Owners of private pools need the floor cleaned of sand, leaves and fine dirt several times a week in summer. A hose-fed vacuum takes an hour of their time, and a mains cable in the water is a nuisance and a worry. They want a cordless robotic pool cleaner: put it in, let it clean by itself until its charge is spent, lift it out, empty it and charge it overnight.

One adult must be able to launch it, fetch it from the pool's edge with an ordinary pole hook, and empty it without tools. It works on tiled, concrete and liner floors, in chlorinated or salt water up to 35 °C, and lies in the sun between runs. Children will handle it. Sand already caught must not run back into the pool when it is lifted out.

We plan to sell 50,000 a year.

| Need | Target or limit |
|---|---|
| Running time per charge | 1.3 h |
| Rated power when cleaning | 50 W |
| Floor swept per charge | 100 m² |
| Charging time | 8 h at most |
| Voltage, charging included | 42 V DC at most |
| Water drawn through the cleaner | 5 m³/h at least |
| Particles kept | 0.2 mm and larger |
| Dirt held | 2 litres, 0.5 kg |
| Size, ready to run | 350 × 320 × 200 mm at most |
| Mass, dry and empty | 4 kg at most |
| Protection | IP68, 3 m deep |
| Steps in the floor, crossed on the move | 3 mm |
| Pull on the grip, lifted out full | 80 N |
| Sideways push on the grip | 55 N |
| Child's finger, pushed with 10 N | 5.6 mm across must not reach power-driven parts; 8.6 mm when open for emptying |

---

**One stream of water for two jobs**

The cleaner has to draw 5 m³/h through a filter and also travel. I aim at 5.7 m³/h, which is 1.58 kg/s. Through an outlet of 57 mm bore that leaves at 0.62 m/s, so the outflow alone pushes with 1.58 × 0.62, or about 1 N. That is enough to move a free-rolling body slowly. Driven wheels would steer better, but they need two more motors and two more rotating seals under water. I let the jet drive.

It must also turn back at a wall. Reversing a single propeller would suck water in through the outlet, past the filter. A swivelling nozzle needs an actuator and a moving seal. I fit two identical pumps facing opposite ways and run one at a time. Two hinged leaves close each idle outlet, and the running pump's suction holds them shut. An accelerometer reports the wall.

Each jet points 17° upward, so its reaction presses the robot down with about 0.3 N. The thrust line crosses the middle of the robot 80 mm above the floor, close to the body's mid-height where the drag acts, so the two make little pitching moment.

Two 80 mm side wheels run free on stainless axles. At each end, 110 mm from the wheels' axis, a 32 mm roller hangs in a swivelling fork. Going straight, the robot would retrace one strip for ever. A peg therefore keeps the leading fork at least 4° to one side, less 1.5° of play, which gives arcs of 110/tan 4° to 110/tan 2.5°, or 1.6 to 2.5 m radius. The way back is a different arc. Where the floor is wider than about 3.4 m (2 × 1.57 m plus the robot's width), an arc can close into a circle that never meets a wall. Half a circle takes 25 to 40 s at about 0.2 m/s, and brings the robot as far across the floor as its arc can. If no wall comes, the controller therefore changes pumps after a time between these two, drawn at random for each run so that the arcs do not settle into a pattern. A soft spring presses each roller down: 0.12 N/mm over 9.6 mm is about 1.1 N. The fork can rise 4 mm at a step.

**Keeping the sand in**

Dirt enters through two 150 × 14 mm slots, one ahead of the brush and one behind it in either direction. Rubber flaps close them when the flow stops. A filter bag at the outlet would have little area and would load the propeller with leaves. I lay a 0.18 mm mesh across the whole robot above the dirt tray instead. Its windows come to about 370 cm², so water passes at only 4 cm/s. The tray drains through two standpipes with screens as fine as the mesh, and the sand settles round them.

The brush floats on two posts and bears with its own weight, which is only about 0.04 N in water. It stirs up loose sand and will not scrub algae. In exchange, it takes almost nothing from the 1 N of thrust.

**The dry core**

Running for 1.3 h at 50 W takes 65 Wh. Seven 18650 cells of 3.0 Ah in series give 25.2 V and 75.6 Wh. Six would give 64.8 Wh, with nothing left for the electronics or for ageing. One cell in the middle and six round it make a compact pack, and a sealed pod grows round that.

The robot displaces an estimated 2.65 litres. Without ballast it would weigh about 2.6 kg and hardly sink. Six steel rings of 104/61 mm, 3 mm thick, add 0.77 kg low down round the battery. The whole then weighs 3.4 kg and sits on the floor with up to 7.4 N.

Each propeller sits directly on its motor shaft. I estimate that it needs 0.06 N m at 5.7 m³/h; the motor gives 0.09 N m at 3,600 rpm and 0.135 N m at its 3 A limit, so no reducer is needed. An estimated 3.7 kPa over the propeller's 21 cm² loads the motor's own bearings with 8 N. Peak torque puts under 20 MPa into the 4 mm propeller seat.

A two-lip seal closes each shaft. The lid, motor ports, charge socket and relief valve have O-rings squeezed 22 to 24 %. At 3 m the water presses 0.03 MPa on the pod's flat 3 mm floor, about 13 MPa of bending if I count its edge as merely supported. If a cell vents, a relief valve opens at 0.5 bar.

All wiring stays inside the pod, so the tray comes away without a plug. Three leads go to each motor, and keyed plugs go in only one way round. The lid's leads have a hairpin of slack, so it can be lifted to reach their plug. Two electrodes on the lid keep the pumps off out of water.

**Hands and fingers**

The handle lies flush in the top and swings up 93°. Friction O-rings on its pivots hold it where it is set. A pull of 80 N puts 40 N on each 5.6 mm pivot; even acting at the far end of its 3.7 mm journal, that is 8.6 MPa. The panel's most loaded screws take 26 N each. Below them the upper half accounts for about 24 N, and the other 56 N hang on four latches, 14 N each.

The sideways push of 55 N acts 58 mm up, or 3.2 N m. I do not want that on the pivots, so the raised handle lands on the panel's edge and on four ribs of the dome. These stops lie only about 8 mm apart, which means roughly 400 N between them.

A grille in each outlet leaves gaps of 5.2 mm at most. On the intake side, reachable only with the dome off, they are 8.05 mm.

**Making and assembling 50,000 a year**

At this volume every rigid plastic piece is injection moulded. Dome, tray and handle are ASA, for the sun. Latches, forks, rollers and leaves are acetal, which slides and springs well when wet. Pod, lid and motor housings are flame-retardant PC-ABS, because they surround the cells. Draft is generally 0.7°. Wheel arches, snouts, motor ports, latches and forks need slides. Axles and roller pins are headed, ballast is blanked, and flaps are die-cut. Motors, cells, seals, screens and screws are bought.

The pod fills from above with ballast, battery, cradle and protection board. The pump units enter through its side ports; main board and lid follow, then a leak test. Handle and panel go on the dome, and the pod is screwed up beneath it. Ducts, propellers, grilles and outlet rings follow through the snouts. The tray gets its flaps, screens, brush, forks and wheels. The filter drops in, the dome goes on, and the latches snap in last. An owner opens four latches to empty it.

**Against the brief**

- Running time: met with new cells at the full 50 W. 7 × 3.6 V × 3.0 Ah is 75.6 Wh, or 1.5 h; once the cells have lost about 13 % it falls short, so their ageing has to be worked out. Cells of 2.55 Ah would miss by a hair, with 64.3 Wh and 1.29 h. The propeller should draw less than rated power; to be tested.
- Power: the motors are rated 50 W, one running at a time, but may take 3 A, or 76 W; the draw is to be measured.
- Area: 0.15 m × about 0.2 m/s × 5,440 s is 163 m² of strip. Overlap is left to chance, so 100 m² is to be tested, and with it the timed change of pumps on floors wider than about 3.4 m.
- Charging: 3.0 Ah at 0.5 A takes 6.0 h plus the taper; to be tested.
- Voltage: met, 29.4 V when charging.
- Flow: to be tested.
- Particles: mesh and drain screens have 0.18 mm openings; the seat under the filter frame, and the inlet flaps' hold on the sand when the robot is lifted, are to be tested.
- Dirt: met for volume, with roughly 2.4 litres (3.6 under the mesh, less 1.2 for pod, arches and pockets). The 0.5 kg is within the 56 N that the latches carry.
- Size: met with the handle down, 312 × 283 × 179 mm, and 314 mm long with an outlet open.
- Fetching: raised, the handle stands 242 mm high, so it stays down on a run. Whether a pole hook catches the 3.5 mm hollow under it, or that must be deeper, is to be tested.
- Mass: met, 3.4 kg.
- IP68 at 3 m: to be tested. The shaft seals are the main doubt; the power button has slack, since depth alone would press it only at about 10 m.
- Steps: the forks rise 4 mm and the nozzles clear 6 mm. At 0.2 m/s the robot carries about 70 mJ, and lifting the side wheels 3 mm takes under 25 mJ. From rest against a step the jet cannot climb; to be tested.
- Pull of 80 N: met at the pivots (26 MPa even with a threefold notch effect, against about 40 for ASA), panel screws (about 1 MPa in the thread) and latches (under 10 MPa in the acetal, even if two carry all); the handle's bow and the dome's deck are to be tested.
- Push of 55 N: the stress at the closely spaced stops, about 100 N on each rib, is to be worked out, then tested.
- Fingers: met on gaps as moulded. One grille bar taking all 10 N sees 26 MPa; whether a wedged finger spreads the bars by the 0.4 mm in hand, or the intake's by 0.55 mm, is to be tested.
- Chlorine, salt and sun: to be tested, above all on the acetal latches, which chlorine and sunlight attack and which may need another plastic. The cells' heat in 35 °C water and in the sun has to be worked out.
- Floors: the leading roller's grip on tile, concrete and liner is to be tested.

design.py (build123d, millimetres) builds the pieces and their assembly, and ends with product, the parts list, where each made piece names the folder of its shop programs. Its other words: bodies: what moves as one, the first standing still; joins: how the copies of a body hold; joints: a tree, each at 0 in the pose drawn; after: joints that move first; holds_by: the pair that keeps a setting, or hand, or load; lifted: off the floor for this move; stops: copies that meet at the end of a range; followers: pushed along until they touch; rolls: how it runs on the floor; springs: their two ends; cables: drawn only; order: each copy with the way it comes from, and how far; show: about six seconds of the product at work; comes_out: pulls right out; along: threaded on before the wire is fixed; limbs: a latch, tab or flap that bends as part of its piece; yearly: how many are made in a year; spec: the ratings, loads, sizes and flows of such a product; turn: leaves its place by turning; drives: what moves each axis; tools: tool points with their payload. Part 1 of 3:

FILE: design.py
"""Cordless pool cleaner: two opposed jet pumps on a sealed pod, under a dome that latches on a debris tray."""
import functools
import math

from build123d import *


DRAFT = 0.7  # degrees, on moulded walls, ribs and bosses
WALL = 2.8  # dome and tray
BARB, HOOK_PLAY, SPRUE_D = 0.65, 0.15, 5  # snap hooks, and the stubs of the two large sprues
BOSS_D, PILOT_D, CLEAR_D = 6.6, 2.4, 3.2  # for 2.9 thread-forming screws

# Rim: an ellipse that arches up over the wheels
RIM_A, RIM_B = 156, 141
RIM_END_Z, RIM_ARCH = 67, 24
BAND_H, BAND_LEAN, BAND_WALL = 16.5, 0.4, 2.4
LEDGE_Z, LEDGE_BLEND = RIM_END_Z + BAND_H + 1, 3

# Top panel and the collar that it lies in
PANEL_A, PANEL_B, PANEL_Z, PANEL_WALL = 70, 48.5, 177.5, 2.3
COLLAR_Z, COLLAR_W, DECK_Z = 170.5, 2.5, 167
PANEL_SCREWS = [(x, s * y) for x, y in ((-17, 36), (31, 21)) for s in (-1, 1)]
BEZEL_R, BEZEL_H, BUTTON_R, KNOB_R = 22.5, 1.5, 16.3, 9
BUTTON_TOP = PANEL_Z + BEZEL_H
SCOOP_X, SCOOP_L, SCOOP_W = 51, 41, 20
VENTS, VENT_W = [(SCOOP_X - SCOOP_W / 2, s * 5) for s in (-1, 1)], 3  # in the scoop's wall: they let the dome's air out right up to the panel's roof
COVER_X, COVER_L, COVER_W, COVER_T = -36.5, 57, 15.6, 3
TETHER_Y, DOME_SPRUE_X = -20, 30
HANDLE_X, HANDLE_Y, HANDLE_CORNER = 52, 34.3, 25  # inside of the bail
HANDLE_R, HANDLE_WALL, HANDLE_PIN_D, HANDLE_SWING = 5, 3, 5.6, 93
HANDLE_Z = PANEL_Z - HANDLE_R
HEEL, HEEL_STOP_L, HEEL_STOP_YS = 2, 8, (HANDLE_Y + 5, HANDLE_Y + 9.2)  # the raised bail's heels, this far behind its axis, land on ribs of the deck
GRIP_L, GRIP_DEPTH, GRIP_LIP = 46, 3.5, 2.5  # hollow under the bail at the scoop, for a fingertip or a hook
FRICTION_D, FRICTION_CORD, FRICTION_Y = 3.6, 1.5, HANDLE_Y - 5  # an O-ring 3.5 x 1.5 on each pivot keeps the bail where it is set

# Dome. Rows: half length, half width, share of the racetrack in the outline, height at the ends, height over the wheels
DOME_ROWS = [
    (144, 131, 0, LEDGE_Z, LEDGE_Z + RIM_ARCH),
    (139, 126, 0, 102, 117.5),
    (128.5, 116, 0, 120, 128.5),
    (114, 100.5, 0.1, 135.5, 140),
    (98, 81, 0.3, 148, 150.5),
    (84, 62.5, 0.7, 157.5, 159),
    (76, 54.5, 1, 163.5, 164),
    (PANEL_A + COLLAR_W, PANEL_B + COLLAR_W, 1, COLLAR_Z, COLLAR_Z),
]
RING_POINTS, DOME_RINGS = 96, 24

# Snouts. Levels along a pump's axis count outward from the face of its outlet ring
MOUTH_X, MOUTH_Z, PUMP_TILT = 134, 121.5, 17
SNOUT_R, SNOUT_FACE, SNOUT_HOLE_R = 36.5, -4.4, 33.8
SNOUT_FLARE = (0.4, 0.48, 3.4)  # gain in radius a millimetre: crown, flanks, chin
SNOUT_BLEND = 18
OUTLET_R, OUTLET_BORE_R, OUTLET_T = 31.3, 28.6, 3.6
LEAF_HINGE_Y, LEAF_HINGE_Z, LEAF_FACE, LEAF_HEEL_Y, LEAF_SWING = 18.5, -2.2, -0.6, 22, 82
LEAF_PIN_D, LEAF_SHOULDER, LEAF_PIN_END, LEAF_NECK = 2.4, 19.3, 24.3, 2.2
DUCT_FLANGE_R, DUCT_R, DUCT_CATCH, DUCT_END = 35, 27, -12.4, -33
DUCT_BARREL_R, DUCT_SEAT, DUCT_CORD = 33.1, -3, 2.5  # the duct floats 0.7 clear in the snout, on a sponge ring
GRILLE_ARMS, GRILLE_W, GRILLE_BACK, GRILLE_FRONT = 6, 2, DUCT_CATCH + 2, -6.4
GRILLE_RINGS, INTAKE_RING_R, RING_W = (8.5, 15, 21.5), 19.2, 1.5
PROP_R, PROP_PITCH, PROP_BLADES, PROP_BACK, PROP_FRONT = 26, 48, 3, -29.5, -17.5
NOSE_Z, NOSE_R, NOSE_PILOT, MOTOR_FACE = -36, 8.6, 1.8, -44.5
MOTOR_D, MOTOR_L, SHAFT_D, PROP_SEAT_D, SHAFT_FLAT = 36, 57, 6, 4, 1.6
SHOULDER_D, SHAFT_LEAD = 5, 2  # a cone behind the propeller's shoulder spreads the seal's lips
THREAD_START, THREAD_END = PROP_FRONT - MOTOR_FACE - 0.8, PROP_FRONT - MOTOR_FACE + 4.7  # M3, for the propeller's nut
MOTOR_SCREWS = [(-12.5, 0), (12.5, 0)]  # the 25 mm M3 pattern of 540-size motors
DUCT_SCREWS = [(0, -13), (0, 13)]
PORT_SCREWS = [(s * 15.5, t * 24.2) for s in (-1, 1) for t in (-1, 1)]
PORT_X, PORT_Z, PORT_R = 63, 99.5, 21.4  # face, middle and bore of the pod's motor ports
PORT_LIP_R, PORT_SEAT_R, PORT_CORD, PORT_GAP = 22.7, 25.4, 2, 1.55  # O-ring 45 x 2, stretched on the lip
SEAL_D, SEAL_W, BONDED_T = 14, 5, 1  # shaft seal, and the bonded seals under screw heads
EAR_T = 3  # under screw heads

# Tray. Rows: inset from the rim at the ends and at the sides, share of the height from floor to rim
FLOOR_Z = 12
TRAY_ROWS = [(35, 31, 0), (26, 21, 0.025), (18.5, 13.2, 0.085), (12.8, 8, 0.2), (8, 4.7, 0.36), (4.5, 2.5, 0.55), (2, 1.2, 0.77), (0.5, 0.5, 1)]
TRAY_RINGS = 14
LIP_OUT, LIP_IN = 2.7, 4.6  # insets of the lip that stands inside the band
SLEEVE_R, SLEEVE_WALL, SUMP_Z = 59.2, 2.3, 12.7  # the pod's cup: shut below, so that no water passes the filter, and its floor catches the pod in a fall
SUMP_UNDER = SUMP_Z - SLEEVE_WALL
TRAY_SPRUE_X = -30
INLET_X, INLET_W, INLET_L, INLET_TOP, INLET_LIP_Z = 76, 14, 150, 32, 6  # both nearly as long as the brush: either way one runs ahead of it and one behind
FLAP_T, FLAP_SCREW_X, FLAP_PIN_Y, FLAP_TAB_Y, FLAP_SQUEEZE, WASHER_T = 1.5, 17.5, 17, 45, 0.25, 0.8
DRAIN_X, DRAIN_Y, DRAIN_SLOTS, DRAIN_PITCH = 35, 82, 5, 7.5
SCREEN_D, SCREEN_T, SCREEN_Z = 44, 3, 24  # a screen as fine as the filter on a standpipe over each drain
BRUSH_L, BRUSH_T, TUFTS, TUFT_PITCH, TUFT_L, TUFT_ROOT = 160, 3.4, 20, 7.5, 5, 2.4
BRUSH_POST_Y, BRUSH_GUIDE_Z, BRUSH_DROP = 75, 26, 1  # the brush floats under the wheels' axis, and bears with its own weight only
BRUSH_BACK = TUFT_L + BRUSH_T
BRUSH_RISE = round(SUMP_UNDER - BRUSH_BACK, 1)

# Latches. X counts outward from the rim
LATCH_TURN, LATCH_W, LATCH_ROOM = 49, 28, 30
LATCH_FOOT, LATCH_CREASE, LATCH_TOP, LATCH_SLOPE = 50.5, 72.5, 91, 10
LATCH_FACE, LATCH_BACK, LATCH_HEEL, LATCH_SWING = 0.6, -2.1, -2.85, 61
LATCH_PIVOT_X, LATCH_PIVOT_Z, LATCH_PIN_D, LATCH_PIN_L = -5.8, 57.5, 2.5, 35
LATCH_COLLAR_D = 4.8
LUGS, LUG_W, LUG_SLOT = [(0, -8.7), (0, 8.7)], 3.6, 5.5
POCKET_X, POCKET_Z, POCKET_WALL, POCKET_EDGE, BEAD_H = -12.5, 82.5, 2.5, -3.6, 0.35
RECESS_X, RECESS_WAIST, LATCH_ROOT = -10.4, LATCH_PIVOT_Z + 1.3, LATCH_PIVOT_Z + 4  # the plate springs above its root

# Wheels. Levels along the axle count outward from the wheel's inner side
WHEEL_R, WHEEL_W, WHEEL_Y, WHEEL_RIDGE_R, NOTCHES = 40, 22, 119, 32, 20
ARCH_R, ARCH_Y = 44, 114
STAR_TIP, STAR_ROOT, STAR_ARMS, STAR_PHASE = 29, 18.5, 5, 90
AXLE_D, AXLE_SHANK_D, AXLE_SEAT, AXLE_RUN, AXLE_SHANK = 8, 6, 3.5, 11.4, 11.5
WHEEL_MID, HUB_END = WHEEL_W / 2 - 0.5, AXLE_SEAT + AXLE_RUN - 0.2
CAP_CATCH, HOOK_R = 10.5, 18.9

CASTER_X, CASTER_POCKET_D, CASTER_ROOF, CASTER_TOP = 114, 43, 46, 60.5
ROLLER_R, ROLLER_W, ROLLER_HUB, ROLLER_PIN_D, TRAIL = 16, 12, 18, 4, 4
STEM_D, PEG_R, PEG_D, PEG_TOP, FORK_W, FORK_PLATE = 7, 16, 3, CASTER_ROOF + 4, 25, 2 * ROLLER_R + 1.3
FORK_RISE, FORK_DROP, FORK_BACK = 4, 2.5, FORK_PLATE + 3.3
CLIP_Z = CASTER_TOP + FORK_DROP
SPRING_WIRE, SPRING_D, SPRING_COILS, SPRING_FREE, SPRING_FITTED = 0.5, 11, 4, 19, round(CASTER_ROOF - FORK_BACK, 1)  # 0.12 N/mm
# Both forks stand clockwise, the way that either propeller's reaction turns the robot: the leading roller grips and sets the arc, the other one slips,
# and the way back is another arc. Bore and stem have 1.5 degrees of play.
STEER, TIGHT_STEER = (4, 8), (5, 8)

# Filter: a shallow trough, low under the pumps and high over the wheel arches
FILTER_Z, FILTER_R, FILTER_T, MESH_T = 70.5, 380, 2.2, 0.3
FILTER_RIBS = (30, 65, 90, 115, 150)
MESH_INSET, MESH_HOLE_R = 7.5, 64.5

# Pod
POD_Z, POD_TOP, POD_R, POD_WALL = 13, 138.1, 57.4, 3
LID_Z, LID_T, LID_CORD, LID_SEAT = 140, 3, 2.5, 135
LID_RIB_R, LID_RIB_W, LID_RIB_H, LID_RIB_ARC = 59.2, 2.4, 12, 130  # beams over the seal where the motor ports leave no room for a screw
LID_SCREW_R, LID_SCREW_TURNS = 64.5, [t + h for t in (30, 60, 90, 120, 150) for h in (0, 180)]
MOUNT_R, MOUNT_D, MOUNT_H, MOUNT_TURNS = 68, 11, 9, (45, 135, 225, 315)  # sockets that take the dome's bosses
TOWER_R, TOWER_Z, RING_SCREW_R, RING_TOP = 20.5, 167, 25, 171.4
DIAPHRAGM_T, DIAPHRAGM_SQUEEZE, WELL_R, NECK_R = 2, 0.4, 5, 2.8
LAMPS, LAMP_WINDOW_D = [(-8, 8), (8, -8)], 4.5  # windows in the tower's roof, under the diaphragm
SOCKET_Z, SOCKET_TOWER_R = 168, 13
ELECTRODES, ELECTRODE_Z, TAG_T, TAG_L = [(22, -41), (22, 41)], 151, 0.3, 10.5  # far apart, each on a pillar that sheds the water
TEST_PORT, RELIEF_PORT, GLAND_DEPTH = (-12, -42), (-19, 39), 1.15
BALLAST_D, BALLAST_BORE, BALLAST_T, BALLAST_PLATES, BALLAST_POST_Y, BALLAST_HOLE = 104, 61.2, 3, 6, 43, 7.2
BALLAST_RIBS, BALLAST_RIB_W, BALLAST_PLAY, LONG_RIB_DRAFT = 12, 2, 0.3, 0.5  # ribs round the ballast take its knocks, and spare the posts in the sealed floor
HUB_REST_TURNS, POD_WEB_W = (60, 120, 240, 300), 2.6  # ribs that hold the filter's hub down against the suction, with a foot under each port
POD_FLOOR = POD_Z + POD_WALL
BALLAST_TOP = POD_FLOOR + BALLAST_PLATES * BALLAST_T
CELL_D, CELL_L, CELL_PITCH, CELL_Z = 18.4, 65, 19.6, 21  # 18650 cells
STRIP_W, STRIP_T, PAD_D, PAD_T = 5, 0.2, 40, 3
CRADLE_Z, CRADLE_T, CRADLE_W, CRADLE_Y = 91, 2.5, 42, 36
BOARD_T, PACK_VOLTS, PUMP_WATTS = 1.6, 25.2, 50
MAIN_SIZE, MAIN_Z, MAIN_HOLES = (60, 80), 119, [(s * 16, t * 31) for s in (-1, 1) for t in (-1, 1)]
GUARD_SIZE, GUARD_Z, GUARD_HOLES = (42, 54), 96.5, [(-15, 22), (15, -22), (-15, -22), (15, 22)]
KEY_D, KEY_HOLES, SWITCH_H, SWITCH_GAP = 35, [(0, -14.6), (0, 14.6)], 9.5, 0.3
KEY_Z = TOWER_Z - SWITCH_GAP - SWITCH_H - BOARD_T
SMALL_HOLE = 2.4  # for 2.2 screws
# Keyed plugs: board, ways, pitch, place, turn
PLUGS = {
    "battery": ("main", 2, 2.5, (6, -34.5), 0),
    "rear pump": ("main", 3, 2.5, (24.5, 0), 90),
    "front pump": ("main", 3, 2.5, (-24.5, 0), 270),
    "lid": ("main", 8, 2, (0, 24), 0),
    "cells": ("guard", 8, 2.5, (15.5, 0), 90),
    "pack": ("guard", 2, 2.5, (-5, -21.5), 0),
    "thermistor": ("guard", 2, 2, (-16, 0), 270),
    "button": ("key", 4, 2, (9, 0), 90),
}
PLUG_H = {2.5: 9.8, 2: 8}  # JST XH and PH, mated

# Snap hooks: width, thickness, level of the root, level of the catch
CAP_HOOK, RING_HOOK = (3, 1.5, WHEEL_W - 2, CAP_CATCH - HOOK_PLAY), (4.6, 1.3, -OUTLET_T, DUCT_CATCH - HOOK_PLAY)

# Headed pins, as radius and height from tip to head
AXLE_PROFILE = [(0, -AXLE_SHANK), (AXLE_SHANK_D / 2 - 0.5, -AXLE_SHANK), (AXLE_SHANK_D / 2, 0.8 - AXLE_SHANK), (AXLE_SHANK_D / 2, 0), (AXLE_D / 2 - 0.3, 0), (AXLE_D / 2, 0.3),
                (AXLE_D / 2, AXLE_RUN), (5.7, AXLE_RUN), (6, AXLE_RUN + 0.3), (6, AXLE_RUN + 2), (5.6, AXLE_RUN + 2.4), (0, AXLE_RUN + 2.4)]
ROLLER_PIN_PROFILE = [(0, -FORK_W - 0.5), (ROLLER_PIN_D / 2 - 0.4, -FORK_W - 0.5), (ROLLER_PIN_D / 2, -FORK_W), (ROLLER_PIN_D / 2, 0), (3.2, 0), (3.2, 1), (2.8, 1.4), (0, 1.4)]


def sin(degrees):
    return math.sin(math.radians(degrees))


def cos(degrees):
    return math.cos(math.radians(degrees))


def tan(degrees):
    return math.tan(math.radians(degrees))


def polar(radius, turn):
    return radius * cos(turn), radius * sin(turn)


def pod_r(z):
    return POD_R + (z - POD_Z) * tan(DRAFT)


# Places. The rear copy comes first; the front one is half a turn round
ENDS = [Rot(0, 0, 0), Rot(0, 0, 180)]
PUMPS = [end * Plane((MOUTH_X, 0, MOUTH_Z), (-sin(PUMP_TILT), 0, cos(PUMP_TILT)), (cos(PUMP_TILT), 0, sin(PUMP_TILT))).location for end in ENDS]
PORTS = [end * Plane((PORT_X, 0, PORT_Z), (0, 0, 1), (1, 0, 0)).location for end in ENDS]
FLANGE = PUMPS[0].inverse() * PORTS[0]  # a port, seen from its pump
WHEELS = [end * Plane((0, -WHEEL_Y, WHEEL_R), (1, 0, 0), (0, -1, 0)).location for end in ENDS]
CASTERS = [end * Pos(CASTER_X, 0, 0) * Rot(0, 0, 180) for end in ENDS]
INLETS = [end * Pos(INLET_X, 0, 0) for end in ENDS]
DRAINS = [end * Pos(DRAIN_X, DRAIN_Y, 0) * Rot(0, 0, 180) for end in ENDS]
INLET_TABS = [inlet * Pos(FLAP_SCREW_X, s * FLAP_TAB_Y, 0) for inlet in INLETS for s in (-1, 1)]
FLAP_TABS = [tab * Pos(0, 0, INLET_TOP) for tab in INLET_TABS] + [drain * Pos(FLAP_SCREW_X, 0, FLOOR_Z) * Rot(180, 0, 0) for drain in DRAINS]
BRUSH_POSTS = [(0, -BRUSH_POST_Y), (0, BRUSH_POST_Y)]
LATCHES = [Pos(RIM_A * cos(t), RIM_B * sin(t), 0) * Rot(0, 0, math.degrees(math.atan2(RIM_A * sin(t), RIM_B * cos(t))))
           for t in (LATCH_TURN, 180 + LATCH_TURN, 180 - LATCH_TURN, -LATCH_TURN)]
RING_SCREWS = [polar(RING_SCREW_R, 45 + 90 * k) for k in range(4)]
LID_SCREWS = [polar(LID_SCREW_R, t) for t in LID_SCREW_TURNS]
MOUNTS = [polar(MOUNT_R, t) for t in MOUNT_TURNS]
BALLAST_POSTS = [(0, -BALLAST_POST_Y), (0, BALLAST_POST_Y)]
CELLS = [polar(CELL_PITCH, 330), polar(CELL_PITCH, 30), polar(CELL_PITCH, 90), (0, 0), polar(CELL_PITCH, 150), polar(CELL_PITCH, 210), polar(CELL_PITCH, 270)]  # in series


class Turned(BasePartObject):
    """A profile of (radius, z) revolved about Z."""

    def __init__(self, *profile, mode=Mode.ADD):
        super().__init__(Solid.revolve(Face(Wire.make_polygon([(r, 0, z) for r, z in profile])), 360, Axis.Z), mode=mode)


class Post(Turned):
    """A boss, pin or hole: d across at its root, and narrower by the draft at its tip."""

    def __init__(self, d, root, tip, draft=DRAFT, mode=Mode.ADD):
        super().__init__((0, root), (d / 2, root), (d / 2 - abs(tip - root) * tan(draft), tip), (0, tip), mode=mode)


class Pilot(Turned):
    """The cored hole for a thread-forming screw, with its lead-in."""

    def __init__(self, mouth, floor, d=PILOT_D):
        lead = math.copysign(0.4, floor - mouth)
        super().__init__((0, mouth), (d / 2 + 0.4, mouth), (d / 2, mouth + lead), (d / 2 - abs(floor - mouth) * tan(0.55), floor), (0, floor), mode=Mode.SUBTRACT)


class Rib(BasePartObject):
    """A rib, block or slot: length by width at its root, and smaller by the draft at its tip."""

    def __init__(self, length, width, root, tip, draft=DRAFT, mode=Mode.ADD):
        way, less = math.copysign(1, tip - root), abs(tip - root) * tan(draft)
        base = Plane((-length / 2, way * width / 2, root), (1, 0, 0), (0, -way, 0))
        super().__init__(Solid.make_wedge(length, abs(tip - root), width, less, less, length - less, width - less, base), mode=mode)


class Web(BasePartObject):
    """A profile of (x, z), run across Y."""

    def __init__(self, width, *profile, mode=Mode.ADD):
        super().__init__(Solid.extrude(Face(Wire.make_polygon([(x, -width / 2, z) for x, z in profile])), (0, width, 0)), mode=mode)


class Hook(BasePartObject):
    """A snap leg from a root level to a catch level; there its face lies on x = 0, and its barb points to +X."""

    def __init__(self, width, thickness, root, catch, mode=Mode.ADD):
        way, lean = math.copysign(1, catch - root), abs(catch - root) * tan(DRAFT)
        tip = catch + way * 2.4
        with BuildPart() as hook:
            Rib(20, width, root, tip)
            Web(width + 1, (-lean, root), (0, catch), (BARB, catch), (BARB, catch + way * 0.6), (-0.3, tip), (0.05 - thickness, tip), (-lean - thickness, root), mode=Mode.INTERSECT)
        super().__init__(hook.part, mode=mode)


# ---------------------------------------------------------------- Lofted skins
TURNS = [t - 14 * sin(2 * t) for t in (90 + 360 * k / RING_POINTS for k in range(RING_POINTS))]  # closer together at the snouts


def rim_z(x):
    return RIM_END_Z + RIM_ARCH * max(0, 1 - (x / RIM_A) ** 2) ** 2


def rim_points(inset, rise):
    return [Vector(x := (RIM_A - inset) * cos(t), (RIM_B - inset) * sin(t), rim_z(x) + rise) for t in TURNS]


def run_out(points, z, lean):
    """The same ring carried on to a level, leaning outward by so many degrees."""
    return [Vector(p.X, p.Y, z) + Vector(polar(tan(lean) * abs(z - p.Z), t)) for p, t in zip(points, TURNS)]


def ring(points):
    return Wire([Edge.make_spline(points, periodic=True, parameters=list(range(len(points) + 1)))])


def skinned(*bands):
    """The solid inside lofts that follow one another, closed by a flat face at each end."""
    lofts = [Shell.make_loft([ring(points) for points in band], ruled=len(band) == 2) for band in bands]
    return Solid(Shell([Face(ring(bands[0][0])), *(face for skin in lofts for face in skin.faces()), Face(ring(bands[-1][-1]))])).fix()


def inward(rings, wall):
    """The rings one wall further in."""
    def normal(i, k):
        along = rings[i][(k + 1) % RING_POINTS] - rings[i][k - 1]
        return along.cross(rings[min(i + 1, len(rings) - 1)][k] - rings[max(i - 1, 0)][k]).normalized()
    return [[p - normal(i, k) * wall for k, p in enumerate(points)] for i, points in enumerate(rings)]


def oval(a, b, share, turn):
    """A point of an outline between an ellipse and a racetrack."""
    x, y = a * cos(turn), b * sin(turn)
    c, s, d = abs(x) / math.hypot(x, y), abs(y) / math.hypot(x, y), a - b
    reach = b / s if b * c < d * s else d * c + math.sqrt(b * b - (d * s) ** 2)
    grow = 1 + share * (reach / math.hypot(x, y) - 1)
    return x * grow, y * grow


def blend(a, b, width):
    """The smaller of two distances, rounded over a width."""
    return min(a, b) - max(width - abs(a - b), 0) ** 3 / (6 * width * width)


def snout_distance(x, y, z):
    back = (MOUTH_X - abs(x)) * cos(PUMP_TILT) + (MOUTH_Z - z) * sin(PUMP_TILT) + SNOUT_FACE
    up = (MOUTH_X - abs(x)) * sin(PUMP_TILT) + (z - MOUTH_Z) * cos(PUMP_TILT)
    radius = math.hypot(up, y, 0.1)
    flare = SNOUT_FLARE[1] + (SNOUT_FLARE[0 if up > 0 else 2] - SNOUT_FLARE[1]) * (up / radius) ** 2
    return -blend((SNOUT_R + flare * back - radius) / math.hypot(1, flare), back + 8, 10)


def over_snout(point, width):
    """Lifts a point of the plain dome on to the snout and its blend."""
    way = (point - Vector(0, 0, RIM_END_Z)).normalized()
    (x, y, z), (dx, dy, dz), low, high = point, way, 0, 50
    for _ in range(22):
        mid = (low + high) / 2
        low, high = (mid, high) if blend(mid, snout_distance(x + dx * mid, y + dy * mid, z + dz * mid), width) < 0 else (low, mid)
    return point + way * low


@functools.cache
def dome_rings():
    rails = [Edge.make_spline([(*oval(a, b, share, t), end + (side - end) * sin(t) ** 4) for a, b, share, end, side in DOME_ROWS]) for t in TURNS]
    rings = []
    for i in range(DOME_RINGS):
        f = i / (DOME_RINGS - 1)
        fade = min(1, 3 * f, 4 * (1 - f))  # the blend dies out at the ledge and at the collar
        rings.append([over_snout(rail @ f, 1 + SNOUT_BLEND * fade * (2 - fade)) if 0 < f < 1 else rail @ f for rail in rails])
    return rings


def dome_body(share=0):
    """Band, ledge and dome as one solid; with share 1, the room inside them."""
    rings = dome_rings()
    if share:
        first, *rings, last = inward(rings, share * WALL)
        foot = [p + (p - q) * ((p.Z - o.Z + share * BAND_WALL) / (q.Z - p.Z)) for o, p, q in zip(dome_rings()[0], first, rings[0])]
        rings = [foot, *rings, [Vector(p.X, p.Y, COLLAR_Z - share * 1.5) for p in last]]
    band = rim_points(BAND_LEAN + share * (BAND_WALL - 0.2), BAND_H - share * BAND_WALL)
    skirt = [run_out(band, 54 - 2 * share, 1.4 - 0.5 * share), band]
    if share:
        return skinned(skirt, [band, rings[0]], rings)
    ledge = [p + (b - p).normalized() * LEDGE_BLEND for b, p in zip(band, rings[0])]
    cove = [[a * (1 - f) ** 2 + p * (2 * f * (1 - f)) + b * f ** 2 for a, p, b in zip(ledge, *rings[:2])] for f in (1 / 3, 2 / 3)]
    return skinned(skirt, [band, ledge], [ledge, *cove, rings[1]], rings[1:])


def tray_rings():
    rails = [Edge.make_spline([(x := (RIM_A - end) * cos(t), (RIM_B - side) * sin(t), FLOOR_Z + f * (rim_z(x) - 0.1 - FLOOR_Z)) for end, side, f in TRAY_ROWS]) for t in TURNS]
    return [[rail @ (i / (TRAY_RINGS - 1)) for rail in rails] for i in range(TRAY_RINGS)]


def tray_body():
    bowl, lip = tray_rings(), rim_points(LIP_OUT, -0.1)
    return skinned(bowl, [bowl[-1], lip], [lip, run_out(lip, 104, -1)])


def tray_room(wall=WALL, lip_in=LIP_IN):
    def under_lip(p, top):
        reach, most = math.hypot(p.X, p.Y), math.hypot(top.X, top.Y) - (top.Z - p.Z) * tan(1)
        return Vector(p.X, p.Y) * (blend(reach, most, 2) / reach) + Vector(0, 0, p.Z)
    lip = rim_points(lip_in, 0)
    first, *bowl = [[under_lip(p, top) for p, top in zip(points, lip)] for points in inward(tray_rings(), wall)]
    return skinned([[Vector(p.X, p.Y, FLOOR_Z + wall) for p in first], *bowl], [bowl[-1], run_out(bowl[-1], 106, DRAFT)])


def under_rim(rise=0):
    """All that lies below the arch of the rim."""
    with BuildPart() as under:
        with BuildSketch(Plane.XZ):
            with BuildLine():
                arch = Spline([(x, rim_z(x) + rise) for x in range(-234, 235, 13)])
                Polyline(arch @ 1, (234, -60), (-234, -60), arch @ 0)
            make_face()
        extrude(amount=220, both=True)
    return under.part


def over_filter(rise=0):
    """All that lies above the trough in which the filter sits."""
    with BuildPart() as over:
        with BuildSketch(Plane.YZ):
            with Locations((0, FILTER_Z + FILTER_R)):
                Circle(FILTER_R - rise)
            Rectangle(420, 400, mode=Mode.INTERSECT)
        extrude(amount=230, both=True)
    return over.part


# ---------------------------------------------------------------- Dome
def snout_hole():
    back, land = SNOUT_FACE - WALL, 0.4
    with BuildPart() as hole:  # flared from a narrow land, so that a level slide draws out of it
        Turned((0, SNOUT_FACE), (SNOUT_HOLE_R + (WALL - land) * tan(PUMP_TILT + 1), SNOUT_FACE), (SNOUT_HOLE_R, back + land), (SNOUT_HOLE_R, back), (0, back))
    return hole.part


def snout_cut():
    """Faces the snout off, sinks the duct's seat into its chin, and opens it."""
    seat = DUCT_FLANGE_R + 1
    with BuildPart() as cut:
        with BuildSketch(Plane.XY.offset(SNOUT_FACE)):
            with BuildLine():
                chin = ThreePointArc(polar(seat, 140), (-seat, 0), polar(seat, 220))
                Polyline(chin @ 1, (-5, -50), (48, -50), (48, 50), (-5, 50), chin @ 0)
            make_face()
        extrude(amount=110, taper=-3)
        add(snout_hole())
    return cut.part


def latch_pocket():
    with BuildPart() as pocket:
        Rib(-2 * POCKET_X, LATCH_ROOM - 0.6, 52, 116, -DRAFT)
        with BuildSketch(Plane.XZ) as floor:
            Polygon((POCKET_EDGE, 40), (POCKET_EDGE, POCKET_Z + BEAD_H), (-4.7, POCKET_Z + BEAD_H), (-6.1, POCKET_Z), (POCKET_X + 1, POCKET_Z),
                    (POCKET_X + 0.45, POCKET_Z + 35), (-20, POCKET_Z + 35), (-20, 40), align=None)
            fillet(floor.vertices().filter_by_position(Axis.X, POCKET_X + 0.9, POCKET_X + 1.1), 3)
        extrude(amount=LATCH_ROOM, both=True, mode=Mode.SUBTRACT)
    return pocket.part


def handle_saddle():
    with BuildPart() as saddle:  # closes a bearing of the handle from below
        Rib(HANDLE_PIN_D + 0.2, 2, DECK_Z, COLLAR_Z)
        with Locations(Pos(0, 0, HANDLE_Z) * Rot(90, 0, 0)):
            Cylinder(HANDLE_PIN_D / 2 + 0.1, 3, mode=Mode.SUBTRACT)
    return saddle.part


def dome_room(share=1):
    with BuildPart() as room:
        add(dome_body(share))
        split(bisect_by=Plane.XY.offset(DECK_Z - share * WALL), keep=Keep.BOTTOM)
        with Locations(*[pump * Pos(7, 0, 0) for pump in PUMPS]):
            Rib(87, 96, SNOUT_FACE - share * WALL, 12, 0, mode=Mode.SUBTRACT)  # end walls of the snouts
    return room.part


def make_dome():
    with BuildPart() as rests:  # hold the filter down
        for t in (0, 22, 72, 108, 158, 180, 202, 252, 288, 338):
            with Locations(Pos((RIM_A - 4) * cos(t), (RIM_B - 4) * sin(t), 0) * Rot(0, 0, t)):
                Rib(10, 1.9, rim_z(RIM_A * cos(t)) + BAND_H + 2, rim_z(RIM_A * cos(t)))
        with Locations(*LATCHES):  # and cover its notches
            Rib(2 * (POCKET_WALL - POCKET_X) + 2.4, LATCH_ROOM + 2 * POCKET_WALL + 2.4, POCKET_Z - POCKET_WALL, 114, -DRAFT)
        add(over_filter(FILTER_T), mode=Mode.INTERSECT)
    with BuildPart() as room:
        add(dome_room())
        add(rests.part, mode=Mode.SUBTRACT)
        with Locations(*LATCHES):
            Rib(2 * (POCKET_WALL - POCKET_X) - 0.6, LATCH_ROOM + 2 * POCKET_WALL - 0.4, POCKET_Z - POCKET_WALL, 114, -DRAFT, mode=Mode.SUBTRACT)
        with Locations(*MOUNTS):  # carry the pod
            Post(BOSS_D, LID_Z + LID_T, DECK_Z - 3, -DRAFT, mode=Mode.SUBTRACT)
    with BuildPart() as dome:
        add(dome_body())
        add(room.part, mode=Mode.SUBTRACT)
        add(under_rim(), mode=Mode.SUBTRACT)
        with BuildSketch(Plane.XY.offset(COLLAR_Z + 1)):
            SlotOverall(2 * PANEL_A + 0.8, 2 * PANEL_B + 0.8)
        extrude(amount=DECK_Z - COLLAR_Z - 1, taper=1, mode=Mode.SUBTRACT)
        with BuildSketch(Plane.XY.offset(DECK_Z)):  # way for the pod's towers, and for the air to the panel's vents
            with Locations((-14, 0)):
                RectangleRounded(76, 48, 7)
            with Locations(*PANEL_SCREWS):
                Circle(CLEAR_D / 2)
        extrude(amount=-WALL, mode=Mode.SUBTRACT)
        with Locations(*[(0, s * y) for s in (-1, 1) for y in (FRICTION_Y, HANDLE_Y - 1.7)]):
            add(handle_saddle())
        with Locations(*[(HEEL + HEEL_STOP_L / 2, s * y) for s in (-1, 1) for y in HEEL_STOP_YS]):  # stops for the handle's heels, inside its channel
            Rib(HEEL_STOP_L, 2, DECK_Z, HANDLE_Z - HANDLE_R / 2)
        with Locations((DOME_SPRUE_X, 0)):
            Post(SPRUE_D, DECK_Z, COLLAR_Z, 2)
        with Locations(*PUMPS):
            add(snout_cut(), mode=Mode.SUBTRACT)
        with Locations(*LATCHES):
            add(latch_pocket(), mode=Mode.SUBTRACT)
        with Locations(*MOUNTS):
            Pilot(LID_Z + LID_T, LID_Z + LID_T + 16)
    return dome.part


# ---------------------------------------------------------------- Tray
def wheel_arch(grow=0):
    """In a wheel's coordinates."""
    r = ARCH_R + grow
    with BuildPart() as arch:
        with BuildSketch(Plane.XY.offset(ARCH_Y - WHEEL_Y - grow)):
            with BuildLine():
                crown = ThreePointArc(polar(r - 0.4, 2), (0, r - 0.4), polar(r - 0.4, 178))
                foot = (crown @ 0).X + (WHEEL_R + (crown @ 0).Y) * tan(2)
                Polyline(crown @ 1, (-foot, -WHEEL_R), (foot, -WHEEL_R), crown @ 0)
            make_face()
        extrude(amount=110, taper=-1)
    return arch.part


def latch_recess(*rows):
    """Rows: level, back wall, width."""
    with BuildPart() as recess:
        for z, back, width in rows:
            with BuildSketch(Plane.XY.offset(z)):
                Rectangle(-2 * back, width)
        loft(ruled=True)
    return recess.part


RECESS_LOW = [(14, RECESS_X - 0.6, 47), (LATCH_FOOT - 1, RECESS_X - 0.15, LATCH_ROOM + 0.3), (RECESS_WAIST, RECESS_X, LATCH_ROOM)]
RECESS_HIGH = [(RECESS_WAIST, RECESS_X, LATCH_ROOM), (108, RECESS_X - 0.6, LATCH_ROOM + 1.2)]


def pin_grooves():
    """Carry the ends of a latch's pin upward and outward."""
    r = LATCH_PIN_D / 2 + 0.15
    with BuildPart() as grooves:
        with BuildSketch(Plane.XZ):
            with Locations((LATCH_PIVOT_X, LATCH_PIVOT_Z - 0.15)):
                Circle(r)
                Polygon((-r, 0), (-r - 0.3, -24), (6, -24), (6, -5.5), (r + 0.07, -5.5), (r, 0), align=None)  # the outer lip ends bluntly
        extrude(amount=LATCH_PIN_L, both=True)
        Rib(40, LATCH_PIN_L + 0.3, LATCH_PIVOT_Z + 2, 20, -DRAFT, mode=Mode.INTERSECT)
    return grooves.part


# A slot for the fork's peg, for each way of fitting the fork: place, and length along the peg's path
PEG_SLOTS = [(caster * Rot(0, 0, side - (low + high) / 2) * Pos(PEG_R, 0, 0), PEG_D + PEG_R * math.radians(high - low)) for caster in CASTERS for side, (low, high) in ((180, STEER), (0, TIGHT_STEER))]
PEG_SLOT_TOP = PEG_TOP + FORK_RISE


def pod_cup():
    top, foot = FILTER_Z + 6, SLEEVE_R - (FILTER_Z + 6 - SUMP_Z) * tan(DRAFT)
    with BuildPart() as cup:
        Turned((0, SUMP_Z), (foot - 2, SUMP_Z), (foot, SUMP_Z + 2), (SLEEVE_R, top), (0, top))
    return cup.part


def tray_hollows():
    with BuildPart() as hollows:
        with Locations(*INLETS):
            Rib(INLET_W, INLET_L, INLET_TOP, 0, -DRAFT)
        with Locations(*CASTERS):
            Post(CASTER_POCKET_D, CASTER_ROOF, 0, -DRAFT)
            Turned((0, CASTER_ROOF), (STEM_D / 2 + 0.7, CASTER_ROOF), (STEM_D / 2 + 0.23, CASTER_ROOF + 0.6), (STEM_D / 2 + 0.1, CASTER_TOP), (0, CASTER_TOP))
        for place, length in PEG_SLOTS:  # open at the top, so that the pocket's air gets out
            with Locations(place):
                Rib(PEG_D + 0.5, length, PEG_SLOT_TOP, CASTER_ROOF, 0)
        with Locations(*BRUSH_POSTS):
            Post(BOSS_D + 0.1, BRUSH_GUIDE_Z, 0, -DRAFT)
        with Locations(*LATCHES):
            add([latch_recess(*RECESS_LOW), pin_grooves()])
    return hollows.part


def lug_slot():
    with BuildPart() as slot:  # lets the lug's finger spring
        with BuildSketch(Plane.XZ):
            with Locations((LATCH_PIVOT_X, LATCH_PIVOT_Z + LUG_SLOT / 2)):
                SlotOverall(LUG_SLOT, 1, rotation=90)
        extrude(amount=LUG_W / 2, both=True)
    return slot.part


def latch_lug():
    """A fork that the latch's pin snaps up into."""
    r = LATCH_PIN_D / 2
    with BuildPart() as lug:
        with BuildSketch(Plane.XZ):
            with Locations((LATCH_PIVOT_X, LATCH_PIVOT_Z)):
                Circle(2.75)
                Polygon((2.75, 0), (2.75, 1.4), (2.1, 3), (2, LUG_SLOT + 1), (1, LUG_SLOT + 2), (-6, LUG_SLOT + 3), (-6, -1.7), (0, -1.7), align=None)
                Circle(r, mode=Mode.SUBTRACT)
                Polygon((r - 0.24, 0), (0.24 - r, 0), (0.24 - r, -1), (-r, -1.7), (-4, -1.7), (-4, -3), (4, -3), (4, -1.7), (r, -1.7), (r - 0.24, -1), align=None, mode=Mode.SUBTRACT)
        extrude(amount=LUG_W / 2, both=True)
        add(lug_slot(), mode=Mode.SUBTRACT)
    return lug.part


def make_tray():
    inside = FLOOR_Z + WALL
    with BuildPart() as room:
        add(tray_room())
        Post(2 * (SLEEVE_R + SLEEVE_WALL), FILTER_Z + 6, FLOOR_Z, -DRAFT, mode=Mode.SUBTRACT)
        with Locations(*[wheel * Pos(0, ARCH_R, 0) * Rot(DRAFT, 0, 0) * Pos(0, -ARCH_R, 0) for wheel in WHEELS]):
            add(wheel_arch(WALL - 0.2), mode=Mode.SUBTRACT)
        with Locations(*LATCHES):
            add(latch_recess((FLOOR_Z, RECESS_X - 3.4, 53.4), (LATCH_FOOT - 1, RECESS_X - 3, LATCH_PIN_L + 4), (POCKET_Z - POCKET_WALL, RECESS_X - 2.6, 35)), mode=Mode.SUBTRACT)
        with Locations(*CASTERS):
            Post(CASTER_POCKET_D + 5, CASTER_ROOF + WALL, FLOOR_Z, -DRAFT, mode=Mode.SUBTRACT)
            Post(STEM_D + 5, CASTER_TOP, CASTER_ROOF, -DRAFT, mode=Mode.SUBTRACT)
        with Locations(*[place for place, _ in PEG_SLOTS]):
            Rib(PEG_D + 4, PEG_D + 4.4, PEG_SLOT_TOP, CASTER_ROOF, -DRAFT, mode=Mode.SUBTRACT)
        with Locations(*INLETS):
            Rib(INLET_W + 4.8, INLET_L + 4.8, INLET_TOP, FLOOR_Z, -DRAFT, mode=Mode.SUBTRACT)
        with Locations(*INLET_TABS):
            Rib(1.6, 2 * FLAP_PIN_Y, INLET_TOP, FLOOR_Z, -DRAFT, mode=Mode.SUBTRACT)
            Post(BOSS_D + 0.4, INLET_TOP, FLOOR_Z, -DRAFT, mode=Mode.SUBTRACT)
            with Locations((0, -FLAP_PIN_Y), (0, FLAP_PIN_Y)):
                Post(3.6, INLET_TOP, FLOOR_Z, -DRAFT, mode=Mode.SUBTRACT)
        with Locations(*DRAINS):  # standpipes: the sand settles round them
            r, top = SCREEN_D / 2, SCREEN_Z + SCREEN_T + 0.5
            Turned((r + 1.5, FLOOR_Z), (r + 1.3, top), (r + 0.1, top), (r - 0.25, top - 0.5), (r - 0.3, SCREEN_Z), (r - 1.8, SCREEN_Z), (r - 1.95, FLOOR_Z), mode=Mode.SUBTRACT)
            with Locations((FLAP_SCREW_X, 0)):
                Post(BOSS_D, inside + 7, FLOOR_Z, -DRAFT, mode=Mode.SUBTRACT)
        with Locations(*BRUSH_POSTS):
            Post(BOSS_D + 4, BRUSH_GUIDE_Z, FLOOR_Z, -DRAFT, mode=Mode.SUBTRACT)
    with BuildPart() as tray:
        add(tray_body())
        with Locations(*INLETS):  # nozzles that reach toward the pool's floor
            Rib(INLET_W + 4.6, INLET_L + 4.6, inside + 5, INLET_LIP_Z)
        Post(2 * SLEEVE_R, FLOOR_Z + 0.5, SUMP_UNDER, 45)  # floor of the pod's cup
        with Locations((TRAY_SPRUE_X, 0)):
            Post(SPRUE_D, FLOOR_Z, INLET_LIP_Z, 2)
        add([room.part, pod_cup()], mode=Mode.SUBTRACT)
        add(over_filter(), mode=Mode.SUBTRACT)
        add(tray_hollows(), mode=Mode.SUBTRACT)
        with Locations(*WHEELS):
            add(wheel_arch(), mode=Mode.SUBTRACT)
            Post(AXLE_SHANK_D + 6, AXLE_SEAT, ARCH_Y - WHEEL_Y, -DRAFT)
            Turned((0, AXLE_SEAT), (AXLE_SHANK_D / 2 + 0.4, AXLE_SEAT), (AXLE_SHANK_D / 2 - 0.02, AXLE_SEAT - 0.5), (AXLE_SHANK_D / 2 - 0.02, -10), (0, -10), mode=Mode.SUBTRACT)
        with Locations(*LATCHES):
            add(latch_recess(*RECESS_HIGH), mode=Mode.SUBTRACT)
            Rib(33, LATCH_ROOM + 2 * POCKET_WALL + 0.4, POCKET_Z - POCKET_WALL, 108, -DRAFT, mode=Mode.SUBTRACT)  # room for the dome's pocket
            with Locations(*LUGS):
                add(latch_lug())
        with Locations(*FLAP_TABS):
            Post(5, 0, FLAP_T - FLAP_SQUEEZE, 0)  # flap seats
            with Locations((0, -FLAP_PIN_Y), (0, FLAP_PIN_Y)):
                Post(3, 0, 3, 5)
        with Locations(*INLET_TABS):
            Pilot(INLET_TOP + FLAP_T - FLAP_SQUEEZE, inside)
        with Locations(*DRAINS):
            with Locations((FLAP_SCREW_X, 0)):
                Pilot(FLOOR_Z - FLAP_T + FLAP_SQUEEZE, inside + 5.3)
            with GridLocations(0, DRAIN_PITCH, 1, DRAIN_SLOTS):
                Rib(18, 4, FLOOR_Z, inside, 0, mode=Mode.SUBTRACT)
    return tray.part


def latch_throat():
    """The hollow under the hook, wider toward both sides."""
    with BuildPart() as throat:
        with BuildSketch(Plane.XZ):
            Polygon((LATCH_BACK - 0.2, POCKET_Z - 0.5), (LATCH_BACK - 0.2, POCKET_Z + 1.5), (-5, POCKET_Z + 1.5), (-6.4, POCKET_Z + 0.1), (-6.4, POCKET_Z - 0.5), align=None)
        extrude(amount=LATCH_W / 2, both=True, taper=-DRAFT)
    return throat.part


def make_latch_right():
    half = LATCH_W / 2
    with BuildPart() as blank:
        for z, face in ((LATCH_FOOT, LATCH_FACE - 1), (LATCH_CREASE, LATCH_FACE), (LATCH_TOP + 4, LATCH_FACE - 0.3)):
            with BuildSketch(Plane.XY.offset(z)):
                with BuildLine():
                    front = ThreePointArc((face - 0.7, -half), (face, 0), (face - 0.7, half))
                    Polyline(front @ 1, (-12, half - 0.2), (-12, 0.2 - half), front @ 0)
                make_face()
        loft(ruled=True)
        with BuildSketch(Plane.YZ.offset(2)) as front_view:
            Polygon((-half, LATCH_FOOT), (half, LATCH_FOOT), (half, LATCH_TOP + half * tan(LATCH_SLOPE)), (-half, LATCH_TOP - half * tan(LATCH_SLOPE)), align=None)
            fillet(front_view.vertices(), 1.2)
        extrude(amount=-15, mode=Mode.INTERSECT)
    with BuildPart() as latch:
        with BuildSketch(Plane.XZ):  # plate, hook, and the ridge that lands on the dome
            with BuildLine():
                back = ThreePointArc((LATCH_BACK, POCKET_Z + 5), (-5.6, POCKET_Z + 3.4), (-9.6, POCKET_Z + 2.6))
                Polyline(back @ 1, (-10, POCKET_Z + 1), (-8.2, POCKET_Z + 0.05), (POCKET_EDGE + 0.1, POCKET_Z), (POCKET_EDGE + 0.1, POCKET_Z - 2), (LATCH_BACK, POCKET_Z - 3),
                         (LATCH_BACK, LATCH_ROOT + 3), (LATCH_HEEL, LATCH_ROOT), (LATCH_HEEL, LATCH_FOOT - 1), (3, LATCH_FOOT - 1), (3, LATCH_TOP + 5), (LATCH_BACK, LATCH_TOP + 5), back @ 0)
            make_face()
        extrude(amount=LATCH_W, both=True)
        add(blank.part, mode=Mode.INTERSECT)
        add(latch_throat(), mode=Mode.SUBTRACT)
        with BuildSketch(Plane.YZ.offset(LATCH_HEEL + 0.5)):  # ears
            with Locations((1.8 - half, LATCH_PIVOT_Z), (half - 1.8, LATCH_PIVOT_Z)):
                Rectangle(2.9, 6)
        extrude(amount=LATCH_PIVOT_X - LATCH_HEEL - 3.4, taper=DRAFT)
        fillet(latch.edges().filter_by(Axis.Y).filter_by_position(Axis.X, -9.5, -8.5).filter_by_position(Axis.Z, LATCH_FOOT, LATCH_CREASE), 2.5)
        with Locations(*[Pos(LATCH_PIVOT_X, 0, LATCH_PIVOT_Z) * Rot(a, 0, 0) for a in (-90, 90)]):  # collars beside the plate
            Post(LATCH_COLLAR_D, half - 1, LATCH_ROOM / 2 - 0.3)
        with Locations(Pos(LATCH_PIVOT_X, 0, LATCH_PIVOT_Z) * Rot(90, 0, 0)):
            Cylinder(LATCH_PIN_D / 2 + 0.1, LATCH_ROOM, mode=Mode.SUBTRACT)
    return latch.part


def make_latch_left():
    with BuildPart() as latch:
        add(make_latch_right())
        mirror(about=Plane.XZ, mode=Mode.REPLACE)
    return latch.part


# ---------------------------------------------------------------- Top panel, handle, button, cover
def panel_body(wall=0):
    """The racetrack that panel and handle share, with its coved edge; with a wall, the room under it."""
    r, straight = PANEL_B - wall, PANEL_A - PANEL_B
    with BuildSketch(Plane.YZ.offset(straight)) as section:
        with BuildLine():
            if wall:
                Polyline((0, PANEL_Z - wall), (0, DECK_Z - 1), (r + 0.1, DECK_Z - 1), (r - 0.1, COLLAR_Z), (r - 3, PANEL_Z - wall), close=True)
            else:
                edge = Spline((r - 0.1, COLLAR_Z + 0.7), (r - 0.7, PANEL_Z - 4.8), (r - 2.2, PANEL_Z - 3.3), (r - 2.9, PANEL_Z - 1.3), (r - 4.2, PANEL_Z), tangents=[(-0.1, 1), (-1, 0.2)])
                Polyline(edge @ 1, (0, PANEL_Z), (0, DECK_Z), (r, DECK_Z), edge @ 0)
        make_face()
    with BuildPart() as body:
        revolve(section.sketch, Axis((straight, 0, 0), (0, 0, -1)), 180)
        extrude(section.sketch, -2 * straight)
        add(body.part.rotate(Axis.Z, 180))
    return body.part


def inside_bail(grow, draft, back=-PANEL_A - 30):
    """What the handle lies round."""
    with BuildPart() as inside:
        with BuildSketch(Plane.XY.offset(DECK_Z - 2)):
            with Locations(((HANDLE_X + grow + back) / 2, 0)):
                RectangleRounded(HANDLE_X + grow - back, 2 * (HANDLE_Y + grow), HANDLE_CORNER + grow)
        extrude(amount=PANEL_Z - DECK_Z + 4, taper=draft)
    return inside.part


def finger_scoop(grow=0):
    with BuildPart() as scoop:
        with BuildSketch(Plane.XY.offset(PANEL_Z)):
            with Locations((SCOOP_X, 0)):
                SlotOverall(SCOOP_L + 2 * grow, SCOOP_W + 2 * grow, rotation=90)
        extrude(amount=DECK_Z - 1.5 - PANEL_Z, taper=25)
    return scoop.part


def air_vents():
    with BuildPart() as vents:
        with Locations(*VENTS):
            Rib(12, VENT_W + 0.2, DECK_Z, PANEL_Z - PANEL_WALL)
        add(finger_scoop(), mode=Mode.SUBTRACT)
    return vents.part


def finger_grip(grow=0):
    with BuildPart() as grip:
        with BuildSketch(Plane.XY.offset(DECK_Z - 2)):
            with Locations((HANDLE_X + GRIP_DEPTH - SCOOP_W / 2, 0)):
                SlotOverall(GRIP_L + 2 * grow, SCOOP_W + 2 * grow, rotation=90)
        extrude(amount=PANEL_Z - GRIP_LIP + grow - DECK_Z + 2, taper=-DRAFT if grow else DRAFT)
    return grip.part

def make_top_panel():
    step, floor = -HANDLE_R - 0.3, PANEL_Z - COVER_T
    with BuildPart() as rebate:
        with Locations((PANEL_A, 0)):
            Rib(2 * (PANEL_A - step), 120, PANEL_Z + 2, DECK_Z - 2)
        add(inside_bail(-0.3, DRAFT), mode=Mode.SUBTRACT)
    with BuildPart() as rebate_wall:
        with Locations((PANEL_A, 0)):
            Rib(2 * (PANEL_A - step + PANEL_WALL), 120, PANEL_Z + 2, DECK_Z - 2)
        add(inside_bail(-0.3 - PANEL_WALL, DRAFT), mode=Mode.SUBTRACT)
    with BuildPart() as room:
        add(panel_body(PANEL_WALL))
        add([rebate_wall.part, finger_scoop(PANEL_WALL)], mode=Mode.SUBTRACT)
        with BuildSketch(Plane.XY.offset(PANEL_Z)):
            with Locations((COVER_X, 2)):
                SlotOverall(COVER_L + 8.6, COVER_W + 4.6, rotation=90)
        extrude(amount=-COVER_T - 2, taper=1, mode=Mode.SUBTRACT)
        with Locations(*PANEL_SCREWS):
            Post(BOSS_D, DECK_Z - 1, PANEL_Z, -DRAFT, mode=Mode.SUBTRACT)
        with Locations((0, FRICTION_Y), (0, -FRICTION_Y)):
            Rib(HANDLE_PIN_D + 3.6, 6, DECK_Z - 1, PANEL_Z, -DRAFT, mode=Mode.SUBTRACT)
    with BuildPart() as panel:
        add(panel_body())
        add([room.part, rebate.part, finger_scoop()], mode=Mode.SUBTRACT)
        add(air_vents(), mode=Mode.SUBTRACT)
        Turned((0, PANEL_Z), (BEZEL_R, PANEL_Z), (BEZEL_R - 2.2, BUTTON_TOP), (0, BUTTON_TOP))
        Post(2 * BUTTON_R + 0.8, BUTTON_TOP, PANEL_Z - PANEL_WALL, -1, mode=Mode.SUBTRACT)
        with BuildSketch(Plane.XY.offset(PANEL_Z)):
            with Locations((COVER_X, 0)):
                SlotOverall(COVER_L + 0.6, COVER_W + 0.6, rotation=90)
        extrude(amount=-COVER_T, taper=1, mode=Mode.SUBTRACT)
        with Locations((COVER_X, (COVER_L - COVER_W) / 2 + 4.5)):  # notch for a fingernail
            Post(COVER_W, PANEL_Z, floor + 0.4, 40, mode=Mode.SUBTRACT)
        with Locations((COVER_X, 0)):  # way to the socket, and hole for the cover's tether
            Post(12, floor, floor - 2, 0, mode=Mode.SUBTRACT)
            with Locations((0, TETHER_Y)):
                Post(4, floor, floor - 2, 0, mode=Mode.SUBTRACT)
        r = HANDLE_PIN_D / 2 + 0.1
        for side in (-1, 1):  # bearings of the handle, open below
            with BuildSketch(Plane.XZ.offset(side * (FRICTION_Y - 1.4))):
                with Locations((0, HANDLE_Z)):
                    Circle(r)
                Polygon((-r, HANDLE_Z), (-r - 0.15, DECK_Z), (r + 0.15, DECK_Z), (r, HANDLE_Z), align=None)
            extrude(amount=side * (HANDLE_Y - FRICTION_Y + 2.7), mode=Mode.SUBTRACT)
        with Locations(*PANEL_SCREWS):
            Pilot(DECK_Z, PANEL_Z - PANEL_WALL)
    return panel.part


def make_handle():
    with BuildPart() as channel:
        add(panel_body(HANDLE_WALL))
        add([inside_bail(HANDLE_WALL, -DRAFT), finger_grip(HANDLE_WALL)], mode=Mode.SUBTRACT)
        with Locations(Pos(0, 0, HANDLE_Z) * Rot(0, HANDLE_SWING - 90 + DRAFT, 0) * Pos(-PANEL_A, 0, 0)):  # end walls: their lower faces are the heels
            Rib(2 * (PANEL_A - 2), 120, HANDLE_R + 2, -HEEL, mode=Mode.SUBTRACT)
        with Locations((PANEL_A - PANEL_B, 0)):
            with PolarLocations(35, 9, -88, 198):
                Rib(40, 1.8, PANEL_Z, DECK_Z - 2, mode=Mode.SUBTRACT)
    with BuildPart() as handle:
        with BuildSketch(Plane.XZ):
            with Locations((PANEL_A / 2, HANDLE_Z)):
                SlotCenterToCenter(PANEL_A, 2 * HANDLE_R)
        extrude(amount=PANEL_A, both=True)
        add(panel_body(), mode=Mode.INTERSECT)
        add([inside_bail(0, -DRAFT), finger_grip(), channel.part], mode=Mode.SUBTRACT)
        with Locations(*[Pos(0, 0, HANDLE_Z) * Rot(a, 0, 0) for a in (-90, 90)]):  # pivots
            Turned((0, HANDLE_Y + 1), (HANDLE_PIN_D / 2, HANDLE_Y + 1), (HANDLE_PIN_D / 2, FRICTION_Y + 1.3), (HANDLE_PIN_D / 2 - 0.3, FRICTION_Y + 1),
                   (FRICTION_D / 2, FRICTION_Y + 1), (FRICTION_D / 2, FRICTION_Y - 0.7), (FRICTION_D / 2 - 0.3, FRICTION_Y - 1), (0, FRICTION_Y - 1))
    return handle.part


def make_button():
    """Translucent: a knob on a neck, with water all round it, and a flat diaphragm that lies on the lid's tower; under the knob.
    Only the web over the well gives: 2.5 m of water presses it with 1.2 N, and the switch goes at 4.6 N."""
    top, flange = BUTTON_TOP, TOWER_Z + DIAPHRAGM_T
    with BuildPart() as button:
        with BuildSketch(Plane.XZ):
            with BuildLine():
                knob = ThreePointArc((0, top - 0.4), (4, top - 0.45), (KNOB_R - 1.5, top - 0.6))
                edge = Spline(knob @ 1, (KNOB_R - 0.3, top - 1.5), (KNOB_R, top - 2.8), tangents=[(1, -0.1), (0, -1)])
                Polyline(edge @ 1, (KNOB_R, top - 5), (NECK_R + 0.6, top - 5.6), (NECK_R, top - 6.2), (NECK_R, flange), (TOWER_R - 1.1, flange), (TOWER_R - 1.1, TOWER_Z),
                         (WELL_R + 0.2, TOWER_Z), (WELL_R, flange - 1), (NECK_R, flange - 1), (NECK_R - 0.2, TOWER_Z), (0, TOWER_Z), knob @ 0)
            make_face()
        revolve(axis=Axis.Z)
        with Locations((0, TOWER_R - 1)):  # key
            Rib(4, 3, TOWER_Z, flange, 0)
    return button.part


def make_button_ring():
    """The dished ring round the knob, smoked, so that the lamps light it from below. Its ridge squeezes the button's diaphragm on the lid's tower."""
    top, ridge, roof = BUTTON_TOP, TOWER_Z + DIAPHRAGM_T - DIAPHRAGM_SQUEEZE, TOWER_Z + DIAPHRAGM_T + 0.3
    with BuildPart() as clamp:
        with BuildSketch(Plane.XY.offset(TOWER_Z)):
            Circle(TOWER_R + 2)
            with Locations(*RING_SCREWS):
                Circle(BOSS_D / 2 + 0.4)
        extrude(amount=RING_TOP - TOWER_Z, taper=DRAFT)
        with BuildSketch(Plane.XZ):
            with BuildLine():
                hollow = Spline((KNOB_R + 0.4, top - 3), (KNOB_R + 1.3, top - 3), (12, top - 2.2), (13.8, top), tangents=[(1, -0.1), (1, 0.8)])
                Polyline(hollow @ 1, (BUTTON_R - 0.3, top), (BUTTON_R, top - 0.3), (BUTTON_R + 0.1, RING_TOP), (0, RING_TOP), (0, top - 3), hollow @ 0)
            make_face()
        revolve(axis=Axis.Z)
        Turned((0, TOWER_Z), (TOWER_R - 0.2, TOWER_Z), (TOWER_R - 0.3, roof), (18.7, roof), (18.4, ridge), (17.2, ridge), (16.9, roof), (14.4, roof), (14.3, top - 2.4), (11.6, top - 4.4),
               (KNOB_R + 0.5, top - 4.6), (KNOB_R + 0.4, top - 3), (0, top - 3), mode=Mode.SUBTRACT)
        with Locations((0, TOWER_R - 0.3)):  # notch for the button's key
            Rib(4.4, 2, TOWER_Z, roof, mode=Mode.SUBTRACT)
        with Locations(*RING_SCREWS):
            Post(CLEAR_D, TOWER_Z, RING_TOP, -DRAFT, mode=Mode.SUBTRACT)
    return clamp.part


def make_charge_cover():
    floor = PANEL_Z - COVER_T
    with BuildPart() as cover:
        with BuildSketch(Plane.XY.offset(floor)):
            SlotOverall(COVER_L, COVER_W, rotation=90)
        extrude(amount=COVER_T)
        fillet(cover.faces().sort_by(Axis.Z)[-1].edges(), 0.4)
        Turned((1.3, floor), (3.15, floor), (3.1, SOCKET_Z - 0.4), (2.6, SOCKET_Z - 1), (1.4, SOCKET_Z - 1))  # plugs the socket
        with Locations((0, TETHER_Y)):  # tether
            Turned((0, floor), (1.9, floor), (1.9, floor - 2), (2.5, floor - 2.2), (2.5, floor - 2.7), (1.3, floor - 5), (0, floor - 5))
    return cover.part


# ---------------------------------------------------------------- Wheels
def dish(lift):
    """All that lies outside the wheel's dished face, lifted by so much."""
    with BuildPart() as outside:
        with BuildSketch(Plane.XZ):
            with BuildLine():
                face = Spline((9.5, WHEEL_W - 3 + lift), (20, WHEEL_W - 1.9 + lift), (WHEEL_RIDGE_R, WHEEL_W + 0.3 + lift))
                Polyline(face @ 1, (42, WHEEL_W - 2.1 + lift), (42, 30), (0, 30), (0, (face @ 0).Y), face @ 0)
            make_face()
        revolve(axis=Axis.Z)
    return outside.part


def star(grow, bottom):
    with BuildPart() as prism:
        with BuildSketch(Plane.XY.offset(bottom)) as outline:
            corners = [(STAR_ROOT - 1.2, -180 / STAR_ARMS), (STAR_TIP + 0.6, -11.5), (STAR_TIP + 0.6, 11.5)]
            Polygon(*[polar(r + grow, STAR_PHASE + k * 360 / STAR_ARMS + t) for k in range(STAR_ARMS) for r, t in corners], align=None)
            fillet(outline.vertices(), 4.2)
        extrude(amount=WHEEL_W + 2 - bottom, taper=0.1)
    return prism.part


HOOKS = [Rot(0, 0, STAR_PHASE + (k + 0.5) * 360 / STAR_ARMS) for k in range(STAR_ARMS)]


def wheel_slot():
    with BuildPart() as slot:  # for a hook of the hub cap
        with Locations((HOOK_R - 1.1, 0)):
            Rib(2.4, 3.6, CAP_CATCH, WHEEL_W + 1, -DRAFT)
    return slot.part
